To: design team
Subject: kick-off, building-brick go-kart

We need a go-kart kit for children of six and up. They build it from studded bricks, push it along the floor with one hand and steer it with the fingertips of the other. Our present vehicle kits only roll straight, and shops ask for one that steers. We plan 200,000 kits a year. It is a middle-priced toy: cost counts, but pieces that fit badly would cost us more.

**Fit with our system**
- Stud pitch 8.0 mm; bricks 9.6 and plates 3.2 mm high; neighbours stand 0.2 mm apart.
- Studs 4.85 mm across and 1.7 mm high.
- Round holes 4.8 mm, with their axis 5.8 mm above a brick's base.
- Cross axles up to 4.75 mm across, ribs 1.8 mm thick; round bars 3.2 mm.
- New pieces will also go into other kits.

**Build**
- No tools, glue or screws; everything comes apart by hand.
- At most 110 pieces.

**Size**
- Within 155 x 115 x 65 mm (length, width, height) in every steering position.
- At most 100 g.

**Steering**
- A steering wheel at least 20 mm across that faces the seat.
- Both front wheels turn at least 25 degrees each way, within a quarter turn of the steering wheel from straight ahead.
- At most 2 N at the rim.
- It survives 0.12 N m, applied by two fingertips against the end stop.

**Seat and looks**
- A low seat, as on a real kart, that takes a hand leaning on it with 20 N.
- A seat back that can be set by hand over at least 5 degrees and stays there.
- It must read as a go-kart at a glance: open frame, side bumpers, and an engine behind the seat with visible hoses.

**Use**
- Hard indoor floors, with dust and crumbs. It rolls freely without grease.
- EN 71 toy safety applies. Colours must not rub or chip off.

Processes and suppliers are open.

# The design

The steering is the hard part, because it has to come out of an 8 mm grid. I settle that first and let the frame follow.

**What the loads are**

I put the wheelbase at 84 mm, and a hand on the seat presses 24 mm ahead of the rear axle. A 20 N hand then puts 20 x 24/84 = 5.7 N on the front, 2.9 N a corner, and 14.3 N on the rear. At the steering wheel, 0.12 N m on a pinion of 8 mm pitch radius makes 15 N at the rack.

**Turning the wheels**

The simplest steering is a whole front axle on one middle pivot. Its outer wheel faces lie 48 mm from the pivot. At the required 25 degrees the tyre's rear corner already comes back to 84 - 48 sin 25 - 12.2 cos 25 = 52.7 mm from the rear axle, and the bumper reaches 51.9, which leaves under 1 mm for play. A knock on one pair of wheels would also act on a 40 mm lever. With a king pin at each side, 28 mm from the middle, that lever is 12 mm and the wheels stay clear. I take two steering arms and a tie bar.

The arms are 16 mm between pins. The lock ends when an arm meets the inner rail, after 8.3 mm sideways, so it is asin(8.3/16) = 31 degrees. A 24 mm arm would stop at 20 and miss the target. The arms stay parallel, so both wheels turn alike and the tyres scrub a little in a bend. I accept that in a toy.

To drive the tie bar I first consider a crank on the column. For 8.3 mm in 60 degrees it needs a radius of 9.6 mm, and on a sloping column its pin rises 4.3 mm on the way. That calls for a tall slot and a loose joint. A rack and pinion has no such rise. With module 1 and 16 teeth, lock takes 8.3/8 = 1.04 rad, about 60 degrees. The rack also moves 2.3 mm forward at full lock, and its 7.8 mm width takes that up.

**A sloping column from square bricks**

A vertical column would be easy, but its steering wheel would lie flat. Bricks offer no sloping hole, so I make a triangle. A holed brick stands on a hinge at the nose. A strut, 32 mm from eye to eye, pivots on a cross axle 44 mm behind that hinge. The column joins the two and locks both pivots at 26 degrees from the horizontal. Its bearings are 38.1 mm apart, with the pinion between them. A half bush spaces the pinion from the upper eye, and so sets the mesh: the pinion's lower edge dips 1.8 mm into teeth 2.25 mm deep. Two bushes around the lower brick hold the column lengthwise.

At 15 N on the pinion the upper eye carries 15 x 26.3/38.1 = 10.4 N sideways. In the strut's axle, 20 mm below, that is 208 N mm on about 6.7 mm³, or 31 MPa. Acetal yields near 60.

**Frame and front corners**

Tyres of 24.4 mm put the holes 12.2 mm up and the rails' undersides at 6.4 mm. Two outer rails 1x8 and two inner rails 1x6 make the ladder, with a 6x6 plate below and a holed deck above at the rear. A floor plate on top of the rails would carry the seat in compression. But it would lift the cushion from 19 to 32 mm, level with the lower rim of the steering wheel. I keep it below, so the seat's load hangs on the 16 studs between plate and rails, 1.25 N each on average. The inner rails overlap the plate by only two studs, so an 8-stud axle runs through all four rails and catches them. On it they lever: 5.7 x 36 = 205 N mm presses their ends, 8 mm behind, on the plate with up to 26 N more. Plates across the rails' tops must share that.

Each steering arm is one moulding with the stub's bearing and slit pins with beads. Building it up from bricks would eat into the 110 pieces. Its king pins snap through a beam above and a beam below. The lower bead touches its beam before the arm's shoulder reaches the upper one, so the wheels lift the frame from below and do not push the upper beam off its studs.

**Wheels**

I use two one-stud wheels a corner, all eight alike. A third would sweep to about 117 mm on the way to full lock, over the 115 allowed. The rear pairs share one 12-stud axle. In a bend they must slip. Under the 20 N hand that takes 14.3 x 40 = 572 N mm times friction, and the front tyres give only 5.7 x 84 = 479, so one pair must run loose. If only the outer wheel touches the floor, it loads the axle with 7.15 N, 13 mm from the bearing: 93 N mm, or 14 MPa.

**Seat and engine**

The back turns on a clip hinge held by friction. It meets the cushion at 8.7 degrees from upright and the engine's lowest plate at 17. The engine is five stacked plates with two nozzles. One more brick under them would make 65.6 mm, which is too high.

**Materials and moulds**

At 200,000 kits everything but the hoses is injection moulded, coloured through, with no paint to chip. Most pieces are ABS, for its stiffness and steady shrinkage. Axles, pinion and seat fork are acetal, because they slide or flex without grease. The arms are polyamide, whose slit pins bear repeated bending. Tyres are a thermoplastic elastomer, stretched 3% over their hubs.

Plates and bricks are hollow, with 1.5 mm walls and half a degree of draft. As solid blocks, the floor plate and four rails alone would weigh 25 g. Holed bricks need two side slides. Hubs, tyres, connectors, bushes and half bushes run in eight-cavity tools. Cross holes pinch only two opposite rib tips, by 0.05 mm, so a ring springs oval and does not have to stretch. That makes 0.01 mm on the gripping faces a condition for the toolmaker.

The hoses are bought rubber tube, 5 mm outside and 2.5 mm bore, cut to length.

**Building it**

Rails, floor plate and deck come first, then the lower beam and the nose plate. The strut's foot is threaded on the cross axle. Each front corner is built aside and snapped into the lower beam; the upper beam, tie bar and rack follow. The column is built aside too and pressed onto strut and hinge. Then come the engine's plates, the seat, the nozzles and hose guides, the bumpers, the rear axle and its wheels, and last the hoses.

**Check against the brief**

- System fit: pitch, studs and holes met as drawn. Axles are 4.7 mm, for 0.1 mm of play. The new cross holes pinch a 4.75 mm axle by 0.1 mm, double ours; that grip is to be worked out.
- By hand, without tools: met in layout; push and pull forces to be tested.
- Pieces: met, 96 of 110.
- Size: met, 137 x 103 x 56 mm within 155 x 115 x 65, the width at full lock.
- Mass: met, about 85 g of 100.
- Steering wheel: met, 24 mm across (20 asked) and facing the seat.
- Lock: met, 31 degrees each way (25 asked) in about 60 degrees of steering wheel (90 allowed).
- Rim force: to be tested; I estimate 1 N of the 2 allowed, standing still under the 20 N hand, as each pair slips 4 mm either side of its middle.
- 0.12 N m at the stop: to be tested. The strut's axle has margin, but the pinion bears on one edge and may skip; if so, its teeth must be coned. A sideways shove on the steering wheel is the strut's weak direction: about 17 N makes its axle yield, so it needs a side brace.
- 20 N on the seat: to be tested, because of the hanging floor plate.
- Seat back: range met, 8.3 degrees (5 asked). Its hold is to be tested; I estimate 17 N mm when new and half after creep, against 0.7 from its weight.
- Low seat and kart looks: met.
- Free rolling with dust, and EN 71: to be tested.
- Colour: it goes right through, so it cannot chip off; whether the black rubber hoses rub off is to be tested.
- Cost: not costed.

Other trade-offs: the lower king pins clear the floor by only 2 mm, so this kart is for hard floors. Larger crumbs can jam there, so the tyres must grow or the pins shorten. All plays together leave an estimated 6 degrees dead at the steering wheel, and nothing returns the wheels to straight.

design.py (build123d, millimetres) builds the pieces and their assembly, and ends with product, the parts list, where each made piece names the folder of its shop programs. Its other words: bodies: what moves as one, the first standing still; joins: how the copies of a body hold; joints: a tree, each at 0 in the pose drawn; stops: copies that meet at the end of a range; loops: pins that close a linkage; couples: gears, screws, belts and cables; rolls: how it runs on the floor; order: each copy with the way it comes from, and how far; show: about six seconds of the product at work; along: threaded on before the wire is fixed; in_place: wound, tied or threaded where it sits; carries: the load of its use; yearly: how many are made in a year; spec: the ratings, loads, sizes and flows of such a product.

FILE: design.py
"""Building-brick go-kart with rack-and-pinion steering. The nose points to +x; the rear axle lies at x = 0."""
from functools import cache
from math import acos, asin, atan2, cos, degrees, hypot, pi, radians, sin, sqrt, tan

from build123d import *


# Standard faces of the brick system: stud grid, round hole, cross axle
PITCH, GAP = 8, 0.2
UNIT = PITCH - GAP
PLATE, BRICK = 3.2, 9.6
STUD, STUD_H = 4.85, 1.7
BAR = 3.2  # the system's round bar, and the mouth of a hollow stud
BAR_ROOT = 3.05  # that bore tapers like the tip of a post, for walls that fill
SOCKET = 4.8  # room for a stud between walls, tubes and posts, or inside a tube, 0.05 tight
TUBE, POST, WALL = PITCH * sqrt(2) - SOCKET, PITCH - SOCKET, (UNIT - SOCKET) / 2
TOP, DIMPLE, BARREL = 1.1, 2.6, 6.8  # top skin, coring under a stud, sleeve round a hole
HOLE, HOLE_Z, RECESS, RECESS_H = 4.8, 5.8, 6.2, 0.8  # an axle turns in the round hole, and a stud sticks
AXLE, RIB = 4.7, 1.8  # 0.05 under the standard across the tips, for a moulded running fit
GRIP, SLACK = 0.05, 0.02  # a cross hole pinches two opposite rib tips and clears the flanks, so that its ring springs oval
# Studs and axles come apart by hand, so they have no barbs: their moulds must hold 0.01 on the gripping faces.
PLAY, LEAD_IN = 0.1, 0.2
DRAFT = 0.5
LEAN = tan(radians(DRAFT))

# Bushes and connectors
FLANGE, FLANGE_H, SLIT = 7.4, 1.1, 1
SHANK = 6.5  # as wide as a tube, for walls that fill
HALF_BUSH, HALF_BUSH_D, HALF_BUSH_GROOVE = UNIT / 2, 7, 0.4
CROWN_TEETH, CROWN_H, CROWN_R, NOTCH = 16, 0.7, 2.8, 0.95  # face teeth, which begin at CROWN_R
REACH, NECK = 12, 4.8  # from a connector's eye to its mouth, and to its shank
SOCKET_END = (PITCH + GAP) / 2  # from a connector's eye: an axle that bottoms here keeps the eye on the grid

# Steering
ARM, ARM_W = 16, 7.6
COLLAR_BORE, COLLAR_GROOVE = 5.5, 0.25
BEAD, BEAD_H, END_PLAY = 5.4, 1.3, 0.15  # the pins are as thick as an axle, and a bead catches 0.3 behind its eye
FINGER = 4.5  # depth of a pin's slit
THRUST = 4.2  # from the king pin to each end of the stub's bearing: the hub runs here, clear of the beams
MODULE, PRESSURE, BACKLASH = 1, radians(20), 0.1
TEETH, FACE, RACK_TEETH, RACK_H = 16, 3.6, 10, 6.2
WEB_HOLE, WEB_HOLES_R = 1.8, 4.4  # in the pinion
PULLEY, PULLEY_W, PULLEY_GROOVE, PULLEY_LIP = 24, 3.4, 1.2, 0.7
PULLEY_WEB, PULLEY_HOLES, PULLEY_HOLES_R = 1.4, 6, 7.4
STRUT = 4 * PITCH  # from eye to eye

# Hinges of the nose and the seat
PIVOT, PIVOT_Z = 3, 5.6
LEAF = BRICK - PIVOT_Z  # from the pivot to the top face: the hinge closes to one brick
CHEEK, CHEEK_R = 1.1, 2.7
CHEEK_X = PITCH - GAP - CHEEK  # the cheeks' inner faces
CATCH = 0.4  # of the pivots in the cheeks
FORK, JAW, JAW_MOUTH, PINCH = 7.6, 1.1, 2.9, 0.09  # the seat's clips: room between them, wall, opening, and how much tighter than their bar

# Wheels
HUB, HUB_BORE, BOSS, WINDOW_ANGLE = 17.4, 11.6, 7.2, 120
TYRE, CARCASS, BLOCKS, BLOCK_W = 24.4, 21, 22, 1.9
TYRE_W = UNIT - 2 * GAP  # narrower than the hub, so that no rubber drags on the frame
HUB_SEAT, TYRE_BORE = 14.4, 14  # the tyre is stretched 3%

# Engine
NOZZLE_H, NOZZLE_D, FOOT_RINGS, TIP_RINGS = 20.8, 3.9, (2.2, 3.2, 4.2), (14.4, 15.2, 16, 16.8)
FOOT_BORE, SOCKET_H, SPIGOT, BARB, SPIGOT_Z, SPIGOT_ROOT, SPIGOT_L = 5, 4.6, 2.6, 3.1, 9.8, 3, 7
HOSE, HOSE_BORE = 5, 2.5  # squeezed 0.2 in a round hole
LOOP_X, LOOP_Y = -26, 14  # where a hose lies farthest back
DROP_X, DROP_Y, DROP_Z = 13.5, 30, 25  # where it turns down to the rail

# Layout: heights, stations along x, and half widths
BASE = TYRE / 2 - HOLE_Z  # underside of the rails
AXLE_Z, RAIL_Z = BASE + HOLE_Z, BASE + BRICK
DECK_Z = RAIL_Z + PLATE
ENGINE_Z = DECK_Z + 5 * PLATE
SEAT_Z = BASE + 2 * PLATE
FLOOR_X, OUTER_X, INNER_X = 32, 24, 64  # middles of the floor plate and the rails
HOSE_X, BUMPER_X, SEAT_X, STRUT_X, WHEELBASE, NOSE_X = 16, 24, 28, 48, 84, 92
INNER_Y, OUTER_Y, GUIDE_Y, KING_Y = 12, 20, 24, 28
BUMPER_Y = (8 * PITCH - GAP) / 2 + SOCKET_END  # pushed home on the cross axle
STEER, RECLINE = -19, 16
COLUMN_AT, PULLEY_AT = 20, 45.5  # up the column from its lower bearing
STUB_AT = 5  # middle of a stub axle, outboard of its king pin
RECLINES = 8.7, 17  # the seat back meets the cushion, and the engine's lowest plate

# The column is square to the strut and passes the nose hinge at the height of the brick's hole
RUN, RISE = NOSE_X - STRUT_X, PLATE + PIVOT_Z - HOLE_Z
SLOPE = degrees(asin((STRUT - LEAF - HOLE_Z) / hypot(RUN, RISE)) - atan2(RISE, RUN))
SPAN = sqrt(RUN**2 + RISE**2 - (STRUT - LEAF - HOLE_Z)**2)  # between the column's bearings
PINION_AT = SPAN - UNIT - PLAY - HALF_BUSH  # a half bush spaces the pinion from the upper bearing, and so sets the mesh
LOCK = degrees(asin((KING_Y - INNER_Y - (UNIT + ARM_W) / 2) / ARM))  # a steering arm meets the inner rail
MEAN = radians(LOCK) * sqrt(3) / 2  # the angle whose chord strays least from the sine
RATIO = MODULE * TEETH / 2 * MEAN / (ARM * sin(MEAN))  # of the front wheels' angle to the column's

UP = (Align.CENTER, Align.CENTER, Align.MIN)
SIDES = (-1, 1)  # right, left


def size(studs):
    return studs * PITCH - GAP


def grid(nx, ny):
    return GridLocations(PITCH, PITCH, nx, ny)


@cache
def turned(*outline):
    """A body of revolution about z, from its corners (radius, z)."""
    with BuildPart() as body:
        with BuildSketch(Plane.XZ):
            Polygon(*outline, align=None)
        revolve(axis=Axis.Z)
    return body.part


def stud(hollow=False):
    r, mouth, root = STUD / 2, hollow * BAR / 2, hollow * BAR_ROOT / 2
    return turned((root, 0), (r, 0), (r, STUD_H - LEAD_IN), (r - LEAD_IN, STUD_H), (mouth, STUD_H))


def mirrored(*half):
    """A body of revolution that is alike on both sides of z = 0, from the corners of its upper half."""
    return turned(*[(r, -z) for r, z in half[::-1] if z], *half)


def bearing(recess=RECESS, lean=0):
    """The room of a round hole, with a recess at each end."""
    end, step = THRUST + PLAY, UNIT / 2 - RECESS_H
    return mirrored((HOLE / 2, 0), (HOLE / 2 + step * lean, step), (recess / 2, step), (recess / 2, end), (0, end))


@cache
def cross(width, corner):
    """A cross with round inside corners."""
    with BuildSketch() as section:
        Rectangle(PITCH, width)
        Rectangle(width, PITCH)
        fillet(section.vertices().sort_by_distance((0, 0, 0))[:4], corner)
    return section.sketch


@cache
def cross_hole():
    """Tight on the tips of the ribs along y, and free of those along x."""
    with BuildSketch() as section:
        Circle(HOLE / 2)
        Rectangle(PITCH, RIB + GAP, mode=Mode.INTERSECT)
        Circle((AXLE - GRIP) / 2)
        add(cross(RIB + SLACK, 0.5), mode=Mode.INTERSECT)
    return section.sketch


@cache
def crown():
    """The notches between the face teeth of an eye or half bush, from z = 0 up."""
    with BuildPart() as notches:
        with BuildSketch(Plane.YZ.offset(CROWN_R)):
            Trapezoid(NOTCH, CROWN_H, 75, align=(Align.CENTER, Align.MIN))
        notch = extrude(amount=1.6, mode=Mode.PRIVATE)
        with PolarLocations(0, CROWN_TEETH):
            add(notch)
    return notches.part


@cache
def underside(nx, ny, depth):
    # The room under a piece: studs are gripped between its walls and its tubes or posts
    lean = depth * LEAN
    tube = (SOCKET / 2, 0), (TUBE / 2, 0), (TUBE / 2 + lean, depth), (SOCKET / 2 - lean, depth)
    post = (0, 0), ((POST - PLAY) / 2, 0), (POST / 2, 1.1), (POST / 2 + lean, depth), (0, depth)
    with BuildPart() as room:
        with BuildSketch():
            Rectangle(size(nx) - 2 * WALL, size(ny) - 2 * WALL)
        extrude(amount=depth, taper=DRAFT)
        with grid(nx - 1, max(ny - 1, 1)):
            add(turned(*(tube if ny > 1 else post)), mode=Mode.SUBTRACT)
    return room.part


@cache
def shell(nx, ny, height=PLATE, top=TOP):
    with BuildPart() as box:
        with BuildSketch():
            Rectangle(size(nx), size(ny))
        extrude(amount=height, taper=DRAFT)
        add(underside(nx, ny, height - top), mode=Mode.SUBTRACT)
    return box.part


@cache
def make_plate(nx, ny):
    with BuildPart() as plate:
        add(shell(nx, ny))
        with Locations((0, 0, PLATE)), grid(nx, ny):
            add(stud())
        with Locations((0, 0, PLATE - TOP)), grid(nx, ny):
            Cone(DIMPLE / 2, DIMPLE / 2 - PLAY, STUD_H, align=UP, mode=Mode.SUBTRACT)
    return plate.part


def make_deck():
    with BuildPart() as deck:
        add(make_plate(8, 2))
        with BuildSketch():  # the tubes are axle bearings, and thicker between the studs
            with grid(7, 1):
                Circle(BARREL / 2)
            with grid(8, 2):
                Rectangle(STUD + GAP, STUD + GAP, 45, mode=Mode.SUBTRACT)
        extrude(amount=PLATE - TOP)
        with grid(7, 1):
            Hole(HOLE / 2)
    return deck.part


def make_tile():
    return shell(2, 1)


def make_jumper():  # its middle stud sets the seat off by half a pitch
    with BuildPart() as jumper:
        add(shell(2, 1))
        with Locations((0, 0, PLATE)):
            add(stud(hollow=True))
    return jumper.part


@cache
def make_brick(n):
    with BuildPart() as brick:
        add(shell(n, 1, BRICK))
        with BuildSketch(Plane.XZ):
            with Locations((0, HOLE_Z)), grid(n - 1, 1):
                Circle(BARREL / 2)
                Rectangle(BARREL, BRICK - HOLE_Z - TOP / 2, align=(Align.CENTER, Align.MIN))
        extrude(amount=UNIT / 2 - 1, both=True)
        with Locations((0, 0, HOLE_Z)), grid(n - 1, 1):
            add(bearing(), rotation=(90, 0, 0), mode=Mode.SUBTRACT)
        with Locations((0, 0, BRICK)), grid(n, 1):
            add(stud(hollow=True))
    return brick.part


def make_beam():
    with BuildPart() as beam:
        with BuildSketch():
            SlotCenterToCenter(2 * KING_Y, UNIT)
        extrude(amount=PLATE, taper=DRAFT)
        add(underside(6, 1, PLATE - TOP), mode=Mode.SUBTRACT)
        with Locations((0, 0, PLATE)), grid(6, 1):
            add(stud(hollow=True))
        with GridLocations(2 * KING_Y, 0, 2, 1):
            Hole(HOLE / 2)
            add(crown(), mode=Mode.SUBTRACT)
    return beam.part


def ridged(plan, low, high):
    """A plan between two heights, with top and bottom drafted away from a parting at y = 0."""
    with BuildPart() as lump:
        with BuildSketch(Plane.XZ):
            with Locations((0, (low + high) / 2)):
                Rectangle(3 * ARM, high - low)
        extrude(amount=PITCH, both=True, taper=DRAFT)
        extrude(plan, 2 * BRICK, both=True, mode=Mode.INTERSECT)
    return lump.part


@cache
def snap_pin(neck):
    """A slit pin from z = 0 up. Its bead begins at neck, and is oval, so that it is round when the slit closes in an eye."""
    r, lip, tip = AXLE / 2, (BEAD - AXLE) / 2, neck + BEAD_H
    with BuildPart() as pin:
        add(turned((0, -PLAY), (r, -PLAY), (r, tip - LEAD_IN), (r - LEAD_IN, tip), (0, tip)))
        with Locations((0, 0, neck)), GridLocations(2 * lip, 0, 2, 1):
            add(turned((0, 0), (r - lip - PLAY, 0), (r, 0.35), (r, 0.65), (r - lip, BEAD_H), (0, BEAD_H)))
        with Locations((0, 0, tip - FINGER)):
            Box(SLIT, PITCH, PITCH, align=UP, mode=Mode.SUBTRACT)
    return pin.part


def make_steering_arm():
    # The king pins snap through both beams, so the lower bead lifts the frame from below. The pin under the arm is a spare.
    low, high, neck = END_PLAY, BRICK - END_PLAY, PLATE + END_PLAY - PLAY
    link, post = Pos(-ARM / 2, 0) * SlotCenterToCenter(ARM, ARM_W), Circle(UNIT / 2)
    with BuildPart() as arm:
        add(ridged(link, high - PLATE, high))
        add(ridged(post, low, high))
        with BuildSketch(Plane.XZ):
            with Locations((0, HOLE_Z)):
                Circle(BARREL / 2 + PLAY)
        extrude(amount=THRUST, both=True, taper=DRAFT)
        with Locations((0, 0, high), Location((0, 0, low), (180, 0, 0)), Location((-ARM, 0, high - PLATE), (180, 0, 0))):
            add(snap_pin(neck))
        with Locations((-ARM, 0, high)):
            add(snap_pin(neck + PLATE + PLAY))
        with Locations((0, 0, HOLE_Z), (-ARM, 0, HOLE_Z)):
            add(mirrored((BAR / 2 - 0.1, 0), (BAR / 2 + 0.05, 12.5), (0, 12.5)), mode=Mode.SUBTRACT)
        with Locations((0, 0, HOLE_Z)):
            add(bearing(HOLE + 0.4), rotation=(90, 0, 0), mode=Mode.SUBTRACT)
    return arm.part


def make_rack():
    depth, step = 2.25 * MODULE, pi * MODULE
    mouth = step / 2 + BACKLASH + 2 * MODULE * tan(PRESSURE)
    with BuildPart() as rack:
        add(shell(4, 1, RACK_H, depth + TOP))
        with BuildSketch(Plane.XZ):
            with Locations((0, RACK_H)), GridLocations(step, 0, RACK_TEETH + 1, 1):
                Trapezoid(mouth, depth, 90 - degrees(PRESSURE), rotation=180, align=(Align.CENTER, Align.MIN))
        extrude(amount=PITCH, both=True, mode=Mode.SUBTRACT)
    return rack.part


def make_pinion():
    pitch = MODULE * TEETH / 2
    root, base, tip = pitch - 1.25 * MODULE, pitch * cos(PRESSURE), pitch + MODULE

    def flank(r, side):  # a point of the involute
        roll = acos(base / r)
        angle = (pi * MODULE / 2 - BACKLASH) / (2 * pitch) + tan(PRESSURE) - PRESSURE - tan(roll) + roll
        return r * cos(angle), side * r * sin(angle)

    with BuildSketch() as tooth:
        with BuildLine():
            a, b = [Spline([flank(base + (tip - base) * k / 3, side) for k in range(4)]) for side in SIDES]
            Line(a @ 1, b @ 1)
            Polyline(a @ 0, (0, 0), b @ 0)
        make_face()
    with BuildPart() as pinion:
        with BuildSketch():
            Circle(root)
            with PolarLocations(0, TEETH):
                add(tooth.sketch)
            with PolarLocations(WEB_HOLES_R, 4):
                Circle(WEB_HOLE / 2, mode=Mode.SUBTRACT)
            Rectangle(2 * WEB_HOLES_R, SLIT, mode=Mode.SUBTRACT)  # a slit between two holes lets the hub spring
        extrude(amount=FACE / 2, both=True)
        with BuildSketch(Plane.XY.offset(FACE / 2), Plane.YX.offset(FACE / 2)):  # a thin web between rim and hub
            Circle(root - 1.3)
            Circle(BARREL / 2 - PLAY, mode=Mode.SUBTRACT)
        extrude(amount=-1, mode=Mode.SUBTRACT)
        with BuildSketch():  # the hub is four lugs in the corners of the cross
            Circle(SHANK / 2)
            add(cross(RIB + SLACK, 0.5), mode=Mode.SUBTRACT)
        extrude(amount=UNIT / 2, both=True)
        extrude(cross_hole(), PITCH, both=True, mode=Mode.SUBTRACT)
    return pinion.part


def make_steering_wheel():
    r, w, web = PULLEY / 2, PULLEY_W / 2, PULLEY_WEB / 2
    half = [(r - PULLEY_GROOVE, 0.3), (r, w - PULLEY_LIP), (r, w - 0.2), (r - 0.2, w), (r - 1.8, w),
            (r - 2, web), (SHANK / 2 + 0.4, web), (SHANK / 2 + 0.2, w), (0, w)]
    with BuildPart() as wheel:
        add(mirrored(*half))
        with PolarLocations(PULLEY_HOLES_R, PULLEY_HOLES):
            Hole(SOCKET / 2)
        Box(2 * PULLEY_HOLES_R, SLIT, PITCH, mode=Mode.SUBTRACT)  # a slit between two holes lets the hub spring
        extrude(cross_hole(), PITCH, both=True, mode=Mode.SUBTRACT)
    return wheel.part


@cache
def make_axle(n):
    with BuildPart() as axle:
        extrude(cross(RIB, 0.3), size(n) / 2, both=True)
        chamfer(axle.edges().filter_by(Plane.XY), LEAD_IN)
        rod = Cylinder(AXLE / 2, size(n), mode=Mode.PRIVATE)
        add(rod.fillet(0.8, rod.edges().filter_by(GeomType.CIRCLE)), mode=Mode.INTERSECT)
    return axle.part


@cache
def sleeve():
    """A slit sleeve from z = 0 up; the notches of its flange fit between four studs."""
    with BuildPart() as body:
        with BuildSketch():
            Circle(FLANGE / 2)
            with grid(2, 2):
                Circle(SOCKET / 2, mode=Mode.SUBTRACT)
        extrude(amount=FLANGE_H)
        Cylinder(SHANK / 2, REACH - NECK, align=UP)
        with Locations((0, 0, UNIT / 2)):
            Box(PITCH, SLIT, UNIT - 2 * FLANGE_H - GAP, mode=Mode.SUBTRACT)
    return body.part


def make_bush():
    with BuildPart() as bush:
        add(sleeve())
        with Locations((0, 0, UNIT - FLANGE_H)):
            Cylinder(FLANGE / 2, FLANGE_H, align=UP)
        extrude(cross_hole(), PITCH, mode=Mode.SUBTRACT)
    return bush.part


def spool(diameter, depth):
    """A grooved ring with face teeth at z = 0; it is sunk inside the teeth, so that they enter those of an eye."""
    r, groove, sunk = diameter / 2, HALF_BUSH - 1.5, CROWN_R + PLAY
    with BuildPart() as ring:
        add(turned((0, CROWN_H), (sunk, CROWN_H), (sunk, 0), (r, 0), (r, groove - 0.8), (r - depth, groove), (r, groove + 0.8), (r, HALF_BUSH), (0, HALF_BUSH)))
        add(crown(), mode=Mode.SUBTRACT)
    return ring.part


def make_half_bush():
    with BuildPart() as bush:
        add(spool(HALF_BUSH_D, HALF_BUSH_GROOVE))
        extrude(cross_hole(), PITCH, mode=Mode.SUBTRACT)
    return bush.part


def make_collar():  # it slips over the tie pin's bead; its teeth centre it under the tie bar's eye
    with BuildPart() as collar:
        add(spool(ARM_W, COLLAR_GROOVE))
        Hole(COLLAR_BORE / 2)
    return collar.part


def make_connector():
    with BuildPart() as connector:
        with BuildSketch(Plane.YZ):
            Circle(FLANGE / 2)
            Rectangle(UNIT, STUD + 0.4)
        extrude(amount=UNIT / 2, both=True, taper=DRAFT)
        with Locations((0, 0, -NECK)):
            Cylinder(FLANGE / 2 + PLAY, NECK - 2, align=UP)
        with Locations((0, 0, -REACH)):
            add(sleeve())
        Cylinder(STUD / 2, UNIT, rotation=(90, 0, 0))
        with Locations(Rot(X=90), Rot(X=-90)), Locations((0, 0, UNIT / 2)):
            add(stud())
        add(bearing(lean=LEAN), rotation=(0, 90, 0), mode=Mode.SUBTRACT)
        with BuildSketch(Plane.XY.offset(-REACH)):
            add(cross_hole())
        extrude(amount=REACH - SOCKET_END, mode=Mode.SUBTRACT)
        with Locations((0, 0, -SOCKET_END)):  # room for the gate scar on the axle's end
            Cylinder(RIB / 2 - PLAY, RECESS_H, mode=Mode.SUBTRACT)
    return connector.part


def make_hub():
    w = UNIT / 2
    half = [(HUB_SEAT / 2, w - FLANGE_H), (HUB / 2, w - FLANGE_H), (HUB / 2, w - LEAD_IN), (HUB / 2 - LEAD_IN, w),
            (HUB_BORE / 2, w), (HUB_BORE / 2 - 0.05, w - 1), (BOSS / 2 + 0.05, w - 1), (BOSS / 2, w), (0, w)]
    with BuildPart() as hub:
        add(mirrored(*half))
        for z in (-w, 0, w):  # two curved windows and a slit let the boss spring
            with BuildSketch(Plane.XY.offset(z)):
                with BuildLine():
                    arc = CenterArc((0, 0), (HUB_BORE + BOSS) / 4, 90 - WINDOW_ANGLE / 2, WINDOW_ANGLE)
                SlotArc(arc, (HUB_BORE - BOSS) / 2 - (0.2 if z else 0.4))
        window = loft(ruled=True, mode=Mode.SUBTRACT)
        add(window, rotation=(0, 0, 180), mode=Mode.SUBTRACT)
        with BuildSketch() as bore:
            Rectangle(SLIT, BOSS + 1)
            add(cross_hole())
        extrude(amount=w - 1, both=True, mode=Mode.SUBTRACT)
        for side in SIDES:  # flared mouths lead the axle in, and let the core pins draw
            extrude(Pos(0, 0, side * (w - 1)) * bore.sketch, 1, (0, 0, side), taper=-5, mode=Mode.SUBTRACT)
    return hub.part


def make_tyre():
    w, bead = TYRE_W / 2, UNIT / 2 - FLANGE_H
    half = [(TYRE_BORE / 2, bead), (HUB / 2, bead), (HUB / 2, w), (CARCASS / 2 - 1, w), (CARCASS / 2, w - 0.6)]  # the bead snaps into the hub's groove
    with BuildPart() as tyre:
        add(mirrored(*half))
        for side in SIDES:  # two rows of blocks, half a step apart
            with BuildSketch():
                with PolarLocations(CARCASS / 2, BLOCKS, 90 * (1 + side) / BLOCKS):
                    Rectangle(TYRE - CARCASS + 1, BLOCK_W)
            extrude(amount=side * w)
        add(turned((0, -w), (CARCASS / 2 - 1, -w), (TYRE / 2, 0.2 - w), (TYRE / 2, w - 0.2), (CARCASS / 2 - 1, w), (0, w)), mode=Mode.INTERSECT)
    return tyre.part


def make_hinge_base():
    top, wall = PIVOT_Z + CHEEK_R, PIVOT_Z - PLATE + 1.6
    with BuildPart() as base:
        with BuildSketch(Plane.YZ.offset(CHEEK_X)):
            with Locations((0, PLATE)):
                Rectangle(UNIT / 2 - PLAY, wall, align=(Align.MAX, Align.MIN))
                Rectangle(CHEEK_R, PIVOT_Z - PLATE, align=Align.MIN)
            with Locations((0, PIVOT_Z)):
                Circle(CHEEK_R)
                Circle(PIVOT / 2, mode=Mode.SUBTRACT)
        extrude(amount=CHEEK)
        with BuildSketch(Plane.XZ):  # a ramp leads the pivot in
            Polygon((CHEEK_X, top - 0.9), (CHEEK_X + CATCH + PLAY, top), (CHEEK_X, top), align=None)
        extrude(amount=CHEEK_R, both=True, mode=Mode.SUBTRACT)
        mirror(about=Plane.YZ)
        add(shell(2, 1))
        with BuildSketch(Plane.XY.offset(PLATE)):  # the back wall stands free of the cheeks, so that they can spring
            with Locations((0, PLAY - UNIT / 2)):
                Rectangle(2 * (CHEEK_X - WALL), CHEEK, align=(Align.CENTER, Align.MIN))
        extrude(amount=BRICK - TOP - PLATE, taper=DRAFT)
    return base.part


def make_hinge_top():
    lug, r = CHEEK_X - PLAY, PIVOT / 2 - PLAY / 2
    with BuildPart() as top:
        with BuildSketch(Plane.YZ.offset(lug)):
            Circle(CHEEK_R - 0.5)
            Rectangle(2 * CHEEK_R - 1, LEAF - TOP, align=(Align.CENTER, Align.MIN))
        extrude(amount=-CHEEK)
        with Locations(Location((lug, 0, 0), (0, 90, 0))):
            add(turned((r - 1, 0), (r, 0), (r, CATCH), (r - PLAY, CATCH + PLAY), (r - 1, CATCH + PLAY)))
        mirror(about=Plane.YZ)
        with Locations((0, 0, LEAF - TOP)):
            Box(size(2), UNIT, TOP, align=UP)
        with Locations((0, 0, LEAF)), grid(2, 1):
            add(stud(hollow=True))
    return top.part


def knuckle(start, width):
    """A plate 1x2 with a neck that ends at start; the hinge line is the y axis, half a pitch from the plate."""
    with BuildPart() as leaf:
        with Locations((1.5 * PITCH, 0, -PLATE / 2)):
            add(make_plate(2, 1))
        with Locations((start, 0, 0)):
            Box(PITCH / 2 + 1 - start, width, PLATE, align=(Align.MIN, Align.CENTER, Align.CENTER))
    return leaf.part

def make_seat_fork():  # two acetal clips snap over the tongue's bar and hold it by friction
    bore = (BAR - PINCH) / 2
    with BuildPart() as fork:
        with BuildSketch(Plane.XZ.offset(FORK / 2)):
            Circle(bore + JAW)
            Rectangle(UNIT / 2, PLATE, align=(Align.MIN, Align.CENTER))
            Circle(bore, mode=Mode.SUBTRACT)
            Rectangle(PITCH, JAW_MOUTH, align=(Align.MAX, Align.CENTER), mode=Mode.SUBTRACT)
            with Locations((-BAR, 0)):  # the lips lead the bar in
                Trapezoid(1.4 * BAR, BAR, 65, rotation=-90, align=(Align.CENTER, Align.MIN), mode=Mode.SUBTRACT)
        extrude(amount=(size(2) - FORK) / 2)
        mirror(about=Plane.XZ)
        add(knuckle(BAR / 2 + GAP, FORK))
    return fork.part


def make_seat_tongue():
    with BuildPart() as tongue:
        Cylinder(BAR / 2, size(2), rotation=(90, 0, 0))
        add(knuckle(0, FORK - GAP))
    return tongue.part


def make_nozzle():  # of the mock engine: nothing flows through it or the hoses
    r, foot = NOZZLE_D / 2, BARREL / 2
    outline = [(FOOT_BORE / 2, 0), (foot, 0), (foot, 4.8), (UNIT / 2, 5), (UNIT / 2, 5.8), (r, 6.2),
               (r, NOZZLE_H - 0.4), (r - 0.4, NOZZLE_H), (0, NOZZLE_H), (0, SOCKET_H), (1.6, SOCKET_H), (FOOT_BORE / 2, 2)]
    with BuildPart() as nozzle:
        add(turned(*outline))
        with BuildSketch():  # three narrow ribs grip the stud
            with PolarLocations(SOCKET / 2, 3):
                Rectangle(0.8, 1)
            Circle(SOCKET / 2, mode=Mode.SUBTRACT)
        extrude(amount=3)
        for radius, heights in ((foot, FOOT_RINGS), (r, TIP_RINGS)):
            with Locations([(0, 0, z) for z in heights]):
                Torus(radius, 0.22, mode=Mode.SUBTRACT)
        with Locations(Location((0, 0, SPIGOT_Z), (0, -90, 0))):
            add(turned((0, 0), (1.7, 0), (1.7, SPIGOT_ROOT), (SPIGOT / 2, SPIGOT_ROOT), (SPIGOT / 2, SPIGOT_L - 1.5),
                       (BARB / 2, SPIGOT_L - 1.5), (HOSE_BORE / 2 - LEAD_IN, SPIGOT_L), (0, SPIGOT_L)))
    return nozzle.part


def two_arcs(start, out, end, into):
    """Two tangent arcs that leave start along out and reach end along into."""
    out, into = Vector(out).normalized(), Vector(into).normalized()
    chord = end - start
    along, bend = chord.dot(out + into), 2 - 2 * out.dot(into)
    leg = (sqrt(along**2 + bend * chord.length**2) - along) / bend
    middle = (start + end + leg * (out - into)) / 2
    first = TangentArc(start, middle, tangent=out)
    return first, TangentArc(middle, end, tangent=first % 1)


def make_hose(side):
    """From the nozzle's spigot, round behind the engine, through the guide and into the rail."""
    top, guide, land = ENGINE_Z + SPIGOT_Z, DECK_Z + REACH, UNIT / 2 - RECESS_H
    with BuildPart() as hose:
        with BuildLine() as path:
            a = Line((-PITCH / 2 - SPIGOT_ROOT, side * PITCH / 2, top), (-PITCH / 2 - SPIGOT_L, side * PITCH / 2, top))
            b = Line((-9, side * GUIDE_Y, guide), (land, side * GUIDE_Y, guide))
            c = Line((HOSE_X, side * (OUTER_Y + land), AXLE_Z), (HOSE_X, side * (OUTER_Y - UNIT / 2), AXLE_Z))
            loop = Vector(LOOP_X, side * LOOP_Y, (top + guide) / 2 + 1), (0, side * 3, -2)
            drop = Vector(DROP_X, side * DROP_Y, DROP_Z), (3, side * 1.2, -3)
            for start, end in (((a @ 1, a % 1), loop), (loop, (b @ 0, b % 0)), ((b @ 1, b % 1), drop), (drop, (c @ 0, c % 0))):
                two_arcs(*start, *end)
        with BuildSketch(Plane(a @ 0, z_dir=a % 0)):
            Circle(HOSE / 2)
            Circle(HOSE_BORE / 2, mode=Mode.SUBTRACT)
        sweep(path=path.wire())
    return hose.part


# Frames of the parts that lean or are steered
ACROSS = Rot(Z=90)
nose = Pos(NOSE_X, 0, BASE + PLATE + PIVOT_Z) * Rot(Y=SLOPE)
strut = Pos(STRUT_X, 0, AXLE_Z) * Rot(Y=SLOPE)
column = nose * Pos(0, 0, LEAF + HOLE_Z) * Rot(Y=-90) * Rot(Z=STEER / RATIO)
king = {s: Pos(WHEELBASE, s * KING_Y, BASE) * Rot(Z=STEER) for s in SIDES}
tie = Pos(WHEELBASE - ARM * cos(radians(STEER)), -ARM * sin(radians(STEER)), DECK_Z)
stub = {s: king[s] * Pos(0, 0, HOLE_Z) * Rot(X=-90 * s) for s in SIDES}
rear = {s: Pos(0, s * KING_Y, AXLE_Z) * Rot(X=-90 * s) for s in SIDES}
wheels = [axle[s] * Pos(0, 0, face + GAP + UNIT / 2 + k * PITCH) * Rot(Z=90 * s)
          for axle, face in ((stub, THRUST), (rear, UNIT / 2 + PLAY)) for s in SIDES for k in (0, 1)]
seat_hinge = Pos(SEAT_X - 2 * PITCH, 0, SEAT_Z + PLATE / 2)
back = seat_hinge * Rot(Y=90 - RECLINE)
bar = {s: Pos((BUMPER_X + STRUT_X) / 2, s * BUMPER_Y, AXLE_Z) * Rot(Y=90) for s in SIDES}

if __name__ == "__main__":
    deck, tile, jumper, beam, arm = make_deck(), make_tile(), make_jumper(), make_beam(), make_steering_arm()
    bush, half_bush, connector = make_bush(), make_half_bush(), make_connector()
    hub, tyre, nozzle = make_hub(), make_tyre(), make_nozzle()
    assembly = Compound(children=[
        Pos(FLOOR_X, 0, BASE - PLATE) * make_plate(6, 6),  # Floor plate-1
        *[Pos(OUTER_X, s * OUTER_Y, BASE) * make_brick(8) for s in SIDES],  # Outer rail
        *[Pos(INNER_X, s * INNER_Y, BASE) * make_brick(6) for s in SIDES],  # Inner rail
        *[Pos(0, s * KING_Y, BASE) * make_brick(2) for s in SIDES],  # Bearing brick
        nose * Pos(0, 0, LEAF) * ACROSS * make_brick(2),  # Bearing brick-3
        Pos(0, 0, RAIL_Z) * ACROSS * deck,  # Deck-1
        *[Pos(WHEELBASE - 1.5 * PITCH, s * INNER_Y, RAIL_Z) * tile for s in SIDES],  # Tile
        *[Pos(WHEELBASE, 0, z) * ACROSS * beam for z in (BASE - PLATE, RAIL_Z)],  # Beam
        tie * ACROSS * beam,  # Beam-3
        tie * Pos(0, 0, PLATE) * ACROSS * make_rack(),  # Rack-1
        *[king[s] * arm for s in SIDES],  # Steering arm
        *[tie * Pos(0, s * KING_Y, CROWN_H) * Rot(180, 0, 180 / CROWN_TEETH) * make_collar() for s in SIDES],  # Collar
        Pos(NOSE_X - PITCH / 2, 0, BASE) * make_plate(2, 2),  # Blue plate 2x2-1
        *[Pos(SEAT_X - PITCH / 2, s * PITCH, BASE) * make_plate(2, 2) for s in SIDES],  # Blue plate 2x2
        *[Pos(WHEELBASE, 0, BASE + k * PLATE) * ACROSS * make_plate(2, 1) for k in (1, 2)],  # Blue plate 1x2
        Pos(NOSE_X, 0, BASE + PLATE) * Rot(Z=-90) * make_hinge_base(),  # Hinge base-1
        nose * ACROSS * make_hinge_top(),  # Hinge top-1
        *[Pos(x, s * PITCH, BASE + PLATE) * ACROSS * jumper for s in SIDES for x in (SEAT_X - PITCH, SEAT_X)],  # Jumper
        *[Pos(SEAT_X, s * PITCH, SEAT_Z) * make_plate(3, 1) for s in SIDES],  # Red plate 1x3
        Pos(SEAT_X + PITCH, 0, RAIL_Z) * ACROSS * make_plate(3, 1),  # Red plate 1x3-3
        Pos(SEAT_X - PITCH / 2, 0, RAIL_Z) * ACROSS * make_plate(3, 2),  # Red plate 2x3-1
        *[back * Pos(-k * PITCH, 0, PLATE / 2) * ACROSS * make_plate(3, 2) for k in (1.5, 3.5)],  # Red plate 2x3
        *[back * Pos(-2.5 * PITCH, s * PITCH, -PLATE / 2) * make_plate(4, 1) for s in SIDES],  # Red plate 1x4
        seat_hinge * make_seat_fork(),  # Seat fork-1
        back * Rot(Z=180) * make_seat_tongue(),  # Seat tongue-1
        Pos(0, 0, DECK_Z) * make_plate(2, 2),  # Grey plate 2x2-1
        *[Pos(-PITCH, 0, DECK_Z + k * PLATE) * ACROSS * make_plate(4, 2) for k in (1, 3)],  # Grey plate 2x4
        *[Pos(-1.5 * PITCH, 0, DECK_Z + k * PLATE) * make_plate(3, 2) for k in (2, 4)],  # Grey plate 2x3
        *[Pos(-PITCH / 2, s * PITCH / 2, ENGINE_Z) * nozzle for s in SIDES],  # Nozzle
        make_hose(-1),  # Right hose-1
        make_hose(1),  # Left hose-1
        *[Pos(x, s * BUMPER_Y, AXLE_Z) * Rot(X=-90 * s) * connector for s in SIDES for x in (BUMPER_X, STRUT_X)],  # Connector
        strut * Rot(X=180) * ACROSS * connector,  # Connector-5
        strut * Pos(0, 0, STRUT) * connector,  # Connector-6
        *[Pos(0, s * GUIDE_Y, DECK_Z + REACH) * connector for s in SIDES],  # Connector
        *[Pos(BUMPER_X, s * GUIDE_Y, AXLE_Z) * Rot(X=90) * make_axle(2) for s in SIDES],  # Axle 2
        strut * Pos(0, 0, STRUT / 2) * make_axle(3),  # Axle 3-1
        *[stub[s] * Pos(0, 0, STUB_AT) * make_axle(4) for s in SIDES],  # Axle 4
        *[bar[s] * make_axle(4) for s in SIDES],  # Axle 4
        Pos(STRUT_X, 0, AXLE_Z) * Rot(X=90) * make_axle(8),  # Axle 8-1
        column * Pos(0, 0, COLUMN_AT) * make_axle(8),  # Axle 8-2
        Pos(0, 0, AXLE_Z) * Rot(X=90) * make_axle(12),  # Axle 12-1
        *[bar[s] * Rot(X=turn) * Pos(0, 0, PLAY) * bush for s in SIDES for turn in (0, 180)],  # Bush
        *[column * Rot(turn, 0, turn / 2) * Pos(0, 0, PITCH / 2) * bush for turn in (0, 180)],  # Bush
        *[stub[s] * Pos(0, 0, -THRUST - PLAY - HALF_BUSH) * half_bush for s in SIDES],  # Half bush
        *[Pos(STRUT_X, s * UNIT / 2, AXLE_Z) * Rot(X=-90 * s) * half_bush for s in SIDES],  # Half bush
        column * Pos(0, 0, PINION_AT + UNIT / 2 + HALF_BUSH) * Rot(X=180) * half_bush,  # Half bush-5
        column * Pos(0, 0, PINION_AT) * make_pinion(),  # Pinion-1
        column * Pos(0, 0, PULLEY_AT) * make_steering_wheel(),  # Steering wheel-1
        *[place * hub for place in wheels],  # Hub
        *[place * tyre for place in wheels],  # Tyre
    ])

BLUE, RED, GREY, BLACK = "#0a62c4 plastic", "#d0200f plastic", "#b4b8b0 plastic", "#18181a plastic"


def moulded(folder, finish, material="ABS"):
    return {"folder": folder, "material": material, "finish": finish}


def copies(name, *numbers):
    return [f"{name}-{n}" for n in numbers]


def put(names, way, travel=20):
    return {"put": names, "from": way, "travel": travel}


def hinge(name, on, moves, place, axis, **more):
    return {"name": name, "type": "hinge", "on": on, "moves": moves, "at": place.position, "axis": axis, **more}


def axis_of(place, sign=1):
    return Plane(place).z_dir * sign


X, Y, Z = Vector(1, 0, 0), Vector(0, 1, 0), Vector(0, 0, 1)
GRIPS = {  # each piece, and others that it is pressed together with
    "Floor plate-1": copies("Outer rail", 1, 2) + copies("Inner rail", 1, 2) + copies("Blue plate 2x2", 2, 3),
    "Deck-1": copies("Outer rail", 1, 2) + copies("Bearing brick", 1, 2) + copies("Connector", 7, 8) + ["Grey plate 2x2-1"],
    "Beam-1": copies("Inner rail", 1, 2) + ["Blue plate 2x2-1"],
    "Blue plate 1x2-1": ["Blue plate 2x2-1"], "Blue plate 1x2-2": ["Blue plate 1x2-1", "Beam-2"],  # they shut the nose plate in between the beams
    **{f"Inner rail-{k}": [f"Tile-{k}", "Beam-2"] for k in (1, 2)},
    "Blue plate 2x2-1": ["Hinge base-1"], "Hinge top-1": ["Bearing brick-3"], "Beam-3": ["Rack-1"],
    **{f"Jumper-{k}": [f"Blue plate 2x2-{(k + 3) // 2}", f"Red plate 1x3-{(k + 1) // 2}"] for k in (1, 2, 3, 4)},
    **{f"Red plate 1x3-{k}": ["Red plate 1x3-3", "Red plate 2x3-1"] for k in (1, 2)},
    **{f"Red plate 1x4-{k}": copies("Red plate 2x3", 2, 3) for k in (1, 2)},
    "Seat fork-1": ["Red plate 2x3-1"], "Seat tongue-1": ["Red plate 2x3-2"],
    "Grey plate 2x4-1": ["Grey plate 2x2-1", "Grey plate 2x3-1"], "Grey plate 2x4-2": copies("Grey plate 2x3", 1, 2),
    "Grey plate 2x3-2": copies("Nozzle", 1, 2),
    "Right hose-1": ["Nozzle-1", "Connector-7", "Outer rail-1"], "Left hose-1": ["Nozzle-2", "Connector-8", "Outer rail-2"],
    "Axle 2-1": ["Connector-1"], "Axle 2-2": ["Connector-3"], "Axle 3-1": copies("Connector", 5, 6),
    "Axle 4-1": copies("Hub", 1, 2) + ["Half bush-1"], "Axle 4-2": copies("Hub", 3, 4) + ["Half bush-2"],
    "Axle 4-3": copies("Bush", 1, 2), "Axle 4-4": copies("Bush", 3, 4),
    "Axle 8-1": copies("Connector", 2, 4) + copies("Half bush", 3, 4),
    "Axle 8-2": copies("Bush", 5, 6) + ["Half bush-5", "Pinion-1", "Steering wheel-1"],
    "Axle 12-1": copies("Hub", 5, 6, 7, 8),
}


def wheel_steps(k):
    out = axis_of(wheels[k - 1])
    return [{"group": f"wheel {k}", "steps": [{"put": [f"Hub-{k}"]}, put([f"Tyre-{k}"], out)]}, put([f"@wheel {k}"], out)]


def knuckle_steps(k, side):
    out = axis_of(stub[side])
    steps = [{"put": [f"Axle 4-{k}"]}, *wheel_steps(2 * k - 1), *wheel_steps(2 * k),
             put([f"Steering arm-{k}"], -out), put([f"Half bush-{k}"], -out), put([f"Collar-{k}"], Z)]
    return [{"group": f"knuckle {k}", "steps": steps}, put([f"@knuckle {k}"], Z, 30)]


def bumper_steps(k, side):
    steps = [{"put": [f"Axle 4-{k + 2}"]}, put([f"Bush-{2 * k - 1}"], X), put([f"Bush-{2 * k}"], -X),
             put([f"Connector-{2 * k - 1}"], -X), put([f"Connector-{2 * k}"], X), put([f"Axle 2-{k}"], -side * Y)]
    return [{"group": f"bumper {k}", "steps": steps}, put([f"@bumper {k}"], side * Y)]


product = {
    "name": "Building-brick go-kart",
    "yearly": 200000,
    "pieces": {
        "Floor plate": moulded("plate_6x6", BLUE), "Deck": moulded("deck", BLUE), "Tile": moulded("tile", BLUE),
        "Outer rail": moulded("brick_1x8", BLUE), "Inner rail": moulded("brick_1x6", BLUE), "Bearing brick": moulded("brick_1x2", BLUE),
        "Blue plate 1x2": moulded("plate_1x2", BLUE), "Blue plate 2x2": moulded("plate_2x2", BLUE), "Jumper": moulded("jumper", BLUE),
        "Red plate 1x3": moulded("plate_1x3", RED), "Red plate 1x4": moulded("plate_1x4", RED), "Red plate 2x3": moulded("plate_2x3", RED),
        "Seat fork": moulded("seat_fork", BLACK, "acetal (POM)"), "Seat tongue": moulded("seat_tongue", BLACK),
        "Grey plate 2x2": moulded("plate_2x2", GREY), "Grey plate 2x3": moulded("plate_2x3", GREY), "Grey plate 2x4": moulded("plate_2x4", GREY),
        "Beam": moulded("beam", GREY), "Steering arm": moulded("steering_arm", GREY, "PA6"), "Rack": moulded("rack", GREY),
        "Pinion": moulded("pinion", GREY, "acetal (POM)"), "Steering wheel": moulded("steering_wheel", GREY),
        "Hinge base": moulded("hinge_base", GREY), "Hinge top": moulded("hinge_top", GREY), "Nozzle": moulded("nozzle", GREY),
        "Connector": moulded("connector", GREY), "Bush": moulded("bush", GREY), "Half bush": moulded("half_bush", GREY), "Collar": moulded("collar", GREY),
        **{f"Axle {n}": moulded(f"axle_{n}", BLACK, "acetal (POM)") for n in (2, 3, 4, 8, 12)},
        "Hub": moulded("hub", GREY), "Tyre": moulded("tyre", "black rubber", "TPE"),
        # Both hoses are the same straight length, drawn as they are bent in place
        **{f"{side} hose": {"bought": "rubber tube, 5 outside, 2.5 bore, cut to length", "material": "rubber", "finish": "black rubber"} for side in ("Right", "Left")},
    },
    "bodies": {
        "frame": ["Floor plate-1"],  # also the nose hinge and the strut: each pivots, but the column locks both
        "right bumper bar": ["Axle 4-3", *GRIPS["Axle 4-3"]], "left bumper bar": ["Axle 4-4", *GRIPS["Axle 4-4"]],
        "column": ["Axle 8-2", *GRIPS["Axle 8-2"]],
        "right arm": ["Steering arm-1"], "left arm": ["Steering arm-2"], "tie bar": ["Beam-3", "Rack-1", *copies("Collar", 1, 2)],
        "right wheel": ["Axle 4-1", *GRIPS["Axle 4-1"], *copies("Tyre", 1, 2)],
        "left wheel": ["Axle 4-2", *GRIPS["Axle 4-2"], *copies("Tyre", 3, 4)],
        "rear wheels": ["Axle 12-1", *GRIPS["Axle 12-1"], *copies("Tyre", 5, 6, 7, 8)],
        "seat back": ["Seat tongue-1", *copies("Red plate 2x3", 2, 3), *copies("Red plate 1x4", 1, 2)],
    },
    "joins": [[a, b, "press"] for a, others in GRIPS.items() for b in others] + [
        ["Hinge top-1", "Hinge base-1", "snap"], ["Seat tongue-1", "Seat fork-1", "snap"],
        *[[f"Steering arm-{k}", eye, "snap"] for k in (1, 2) for eye in copies("Beam", 1, 2, 3)],
        *[[f"Tyre-{k}", f"Hub-{k}", "snap"] for k in range(1, 9)]],
    "joints": [
        hinge("steer", "frame", "column", column, axis_of(column), range=[(s * LOCK - STEER) / RATIO for s in SIDES]),
        hinge("right king pin", "frame", "right arm", king[-1], Z),
        hinge("right tie pin", "right arm", "tie bar", tie * Pos(0, -KING_Y, 0), Z),
        hinge("left king pin", "frame", "left arm", king[1], Z),
        hinge("right wheel", "right arm", "right wheel", stub[-1], axis_of(stub[-1], -1)),
        hinge("left wheel", "left arm", "left wheel", stub[1], axis_of(stub[1])),
        hinge("rear wheels", "frame", "rear wheels", rear[1], Y),
        hinge("right bumper bar", "frame", "right bumper bar", bar[-1], X),
        hinge("left bumper bar", "frame", "left bumper bar", bar[1], X),
        hinge("recline", "frame", "seat back", seat_hinge, -Y, range=[angle - RECLINE for angle in RECLINES], holds_by=["Seat tongue-1", "Seat fork-1"]),
    ],
    "loops": [{"between": ["left arm", "tie bar"], "at": (tie * Pos(0, KING_Y, 0)).position, "axis": Z}],
    # The rack moves with the sine of the arms' angle; the even ratio strays 0.1 from that, within the backlash
    "couples": [{"follows": "right king pin", "drive": "steer", "ratio": RATIO, "between": ["Rack-1", "Pinion-1"]}],
    "stops": [{"joint": "steer", "at": (s * LOCK - STEER) / RATIO, "between": [f"Steering arm-{k}", f"Inner rail-{k}"]} for k, s in zip((1, 2), SIDES)] + [
        {"joint": "recline", "at": RECLINES[1] - RECLINE, "between": ["Seat tongue-1", "Grey plate 2x2-1"]},
        {"joint": "recline", "at": RECLINES[0] - RECLINE, "between": ["Red plate 2x3-2", "Red plate 2x3-1"]}],
    "rolls": {"along": X, "wheels": [["right wheel", "Tyre-2"], ["left wheel", "Tyre-4"], ["rear wheels", "Tyre-6"]]},
    "order": [
        {"put": ["Floor plate-1"]},
        put(copies("Outer rail", 1, 2), Z), put(copies("Inner rail", 1, 2), Z), put(["Deck-1"], Z), put(copies("Bearing brick", 1, 2), -Z),
        put(["Beam-1"], -Z), put(["Blue plate 2x2-1"], Z), put(["Blue plate 1x2-1"], Z), put(["Blue plate 1x2-2"], Z), put(copies("Tile", 1, 2), Z),
        put(["Connector-5"], Z), put(copies("Half bush", 3, 4), X), put(["Axle 8-1"], -Y, 70),
        *knuckle_steps(1, -1), *knuckle_steps(2, 1), put(["Beam-2"], Z), put(["Beam-3"], Z), put(["Rack-1"], Z),
        put(["Hinge base-1"], Z), put(["Hinge top-1"], Z), put(["Axle 3-1"], axis_of(strut)),
        {"group": "column", "steps": [
            {"put": ["Axle 8-2"]},
            *[put([name], axis_of(column), 50) for name in ("Pinion-1", "Half bush-5", "Connector-6", "Steering wheel-1")],
            *[put([name], axis_of(column, -1), 30) for name in ("Bush-5", "Bearing brick-3", "Bush-6")]]},
        put(["@column"], axis_of(strut)),
        put(["Blue plate 2x2-2"], Z), put(["Blue plate 2x2-3"], Z), *[put([f"Jumper-{k}"], Z) for k in (1, 2, 3, 4)],
        {"group": "back", "steps": [{"put": ["Red plate 2x3-2"]}, put(copies("Red plate 1x4", 1, 2), axis_of(back, -1)),
                                    put(["Red plate 2x3-3"], axis_of(back)), put(["Seat tongue-1"], axis_of(back, -1))]},
        {"group": "seat", "steps": [{"put": ["Red plate 2x3-1"]}, put(copies("Red plate 1x3", 1, 2), -Z), put(["Seat fork-1"], -Z),
                                    put(["Red plate 1x3-3"], Z), put(["@back"], -X)]},
        put(["Grey plate 2x2-1"], Z, 5), *[put([f"Grey plate {kind}-{k}"], Z, 5) for k in (1, 2) for kind in ("2x4", "2x3")],
        put(["@seat"], Z, 50), put(["Nozzle-1"], Z), put(["Nozzle-2"], Z), put(copies("Connector", 7, 8), Z),
        *bumper_steps(1, -1), *bumper_steps(2, 1),
        put(["Axle 12-1"], -Y, 100), *[step for k in range(5, 9) for step in wheel_steps(k)],
        {"put": ["Right hose-1"], "in_place": "threaded"}, {"put": ["Left hose-1"], "in_place": "threaded"},
    ],
    "carries": [{"on": ["Red plate 2x3-1"], "newtons": 20}],
    "spec": {"size": [137, 101, 56], "grams": 85, "loads": [{"joint": "steer", "newton_metres": 0.12}],  # 10 N at the rim, against the stop
             "work": [{"drive": "steer", "by": "finger", "out": "right king pin", "travel": 2 * LOCK, "newtons": 20}]},
    "show": [
        {"move": {"steer": (LOCK - STEER) / RATIO}, "seconds": 1.5},
        {"move": {"steer": -STEER / RATIO}, "seconds": 1},
        {"move": {"roll": 120}, "seconds": 2},
        {"move": {"steer": (-LOCK - STEER) / RATIO}, "seconds": 1},
        {"move": {"steer": 0}, "seconds": 0.5},
    ],
}
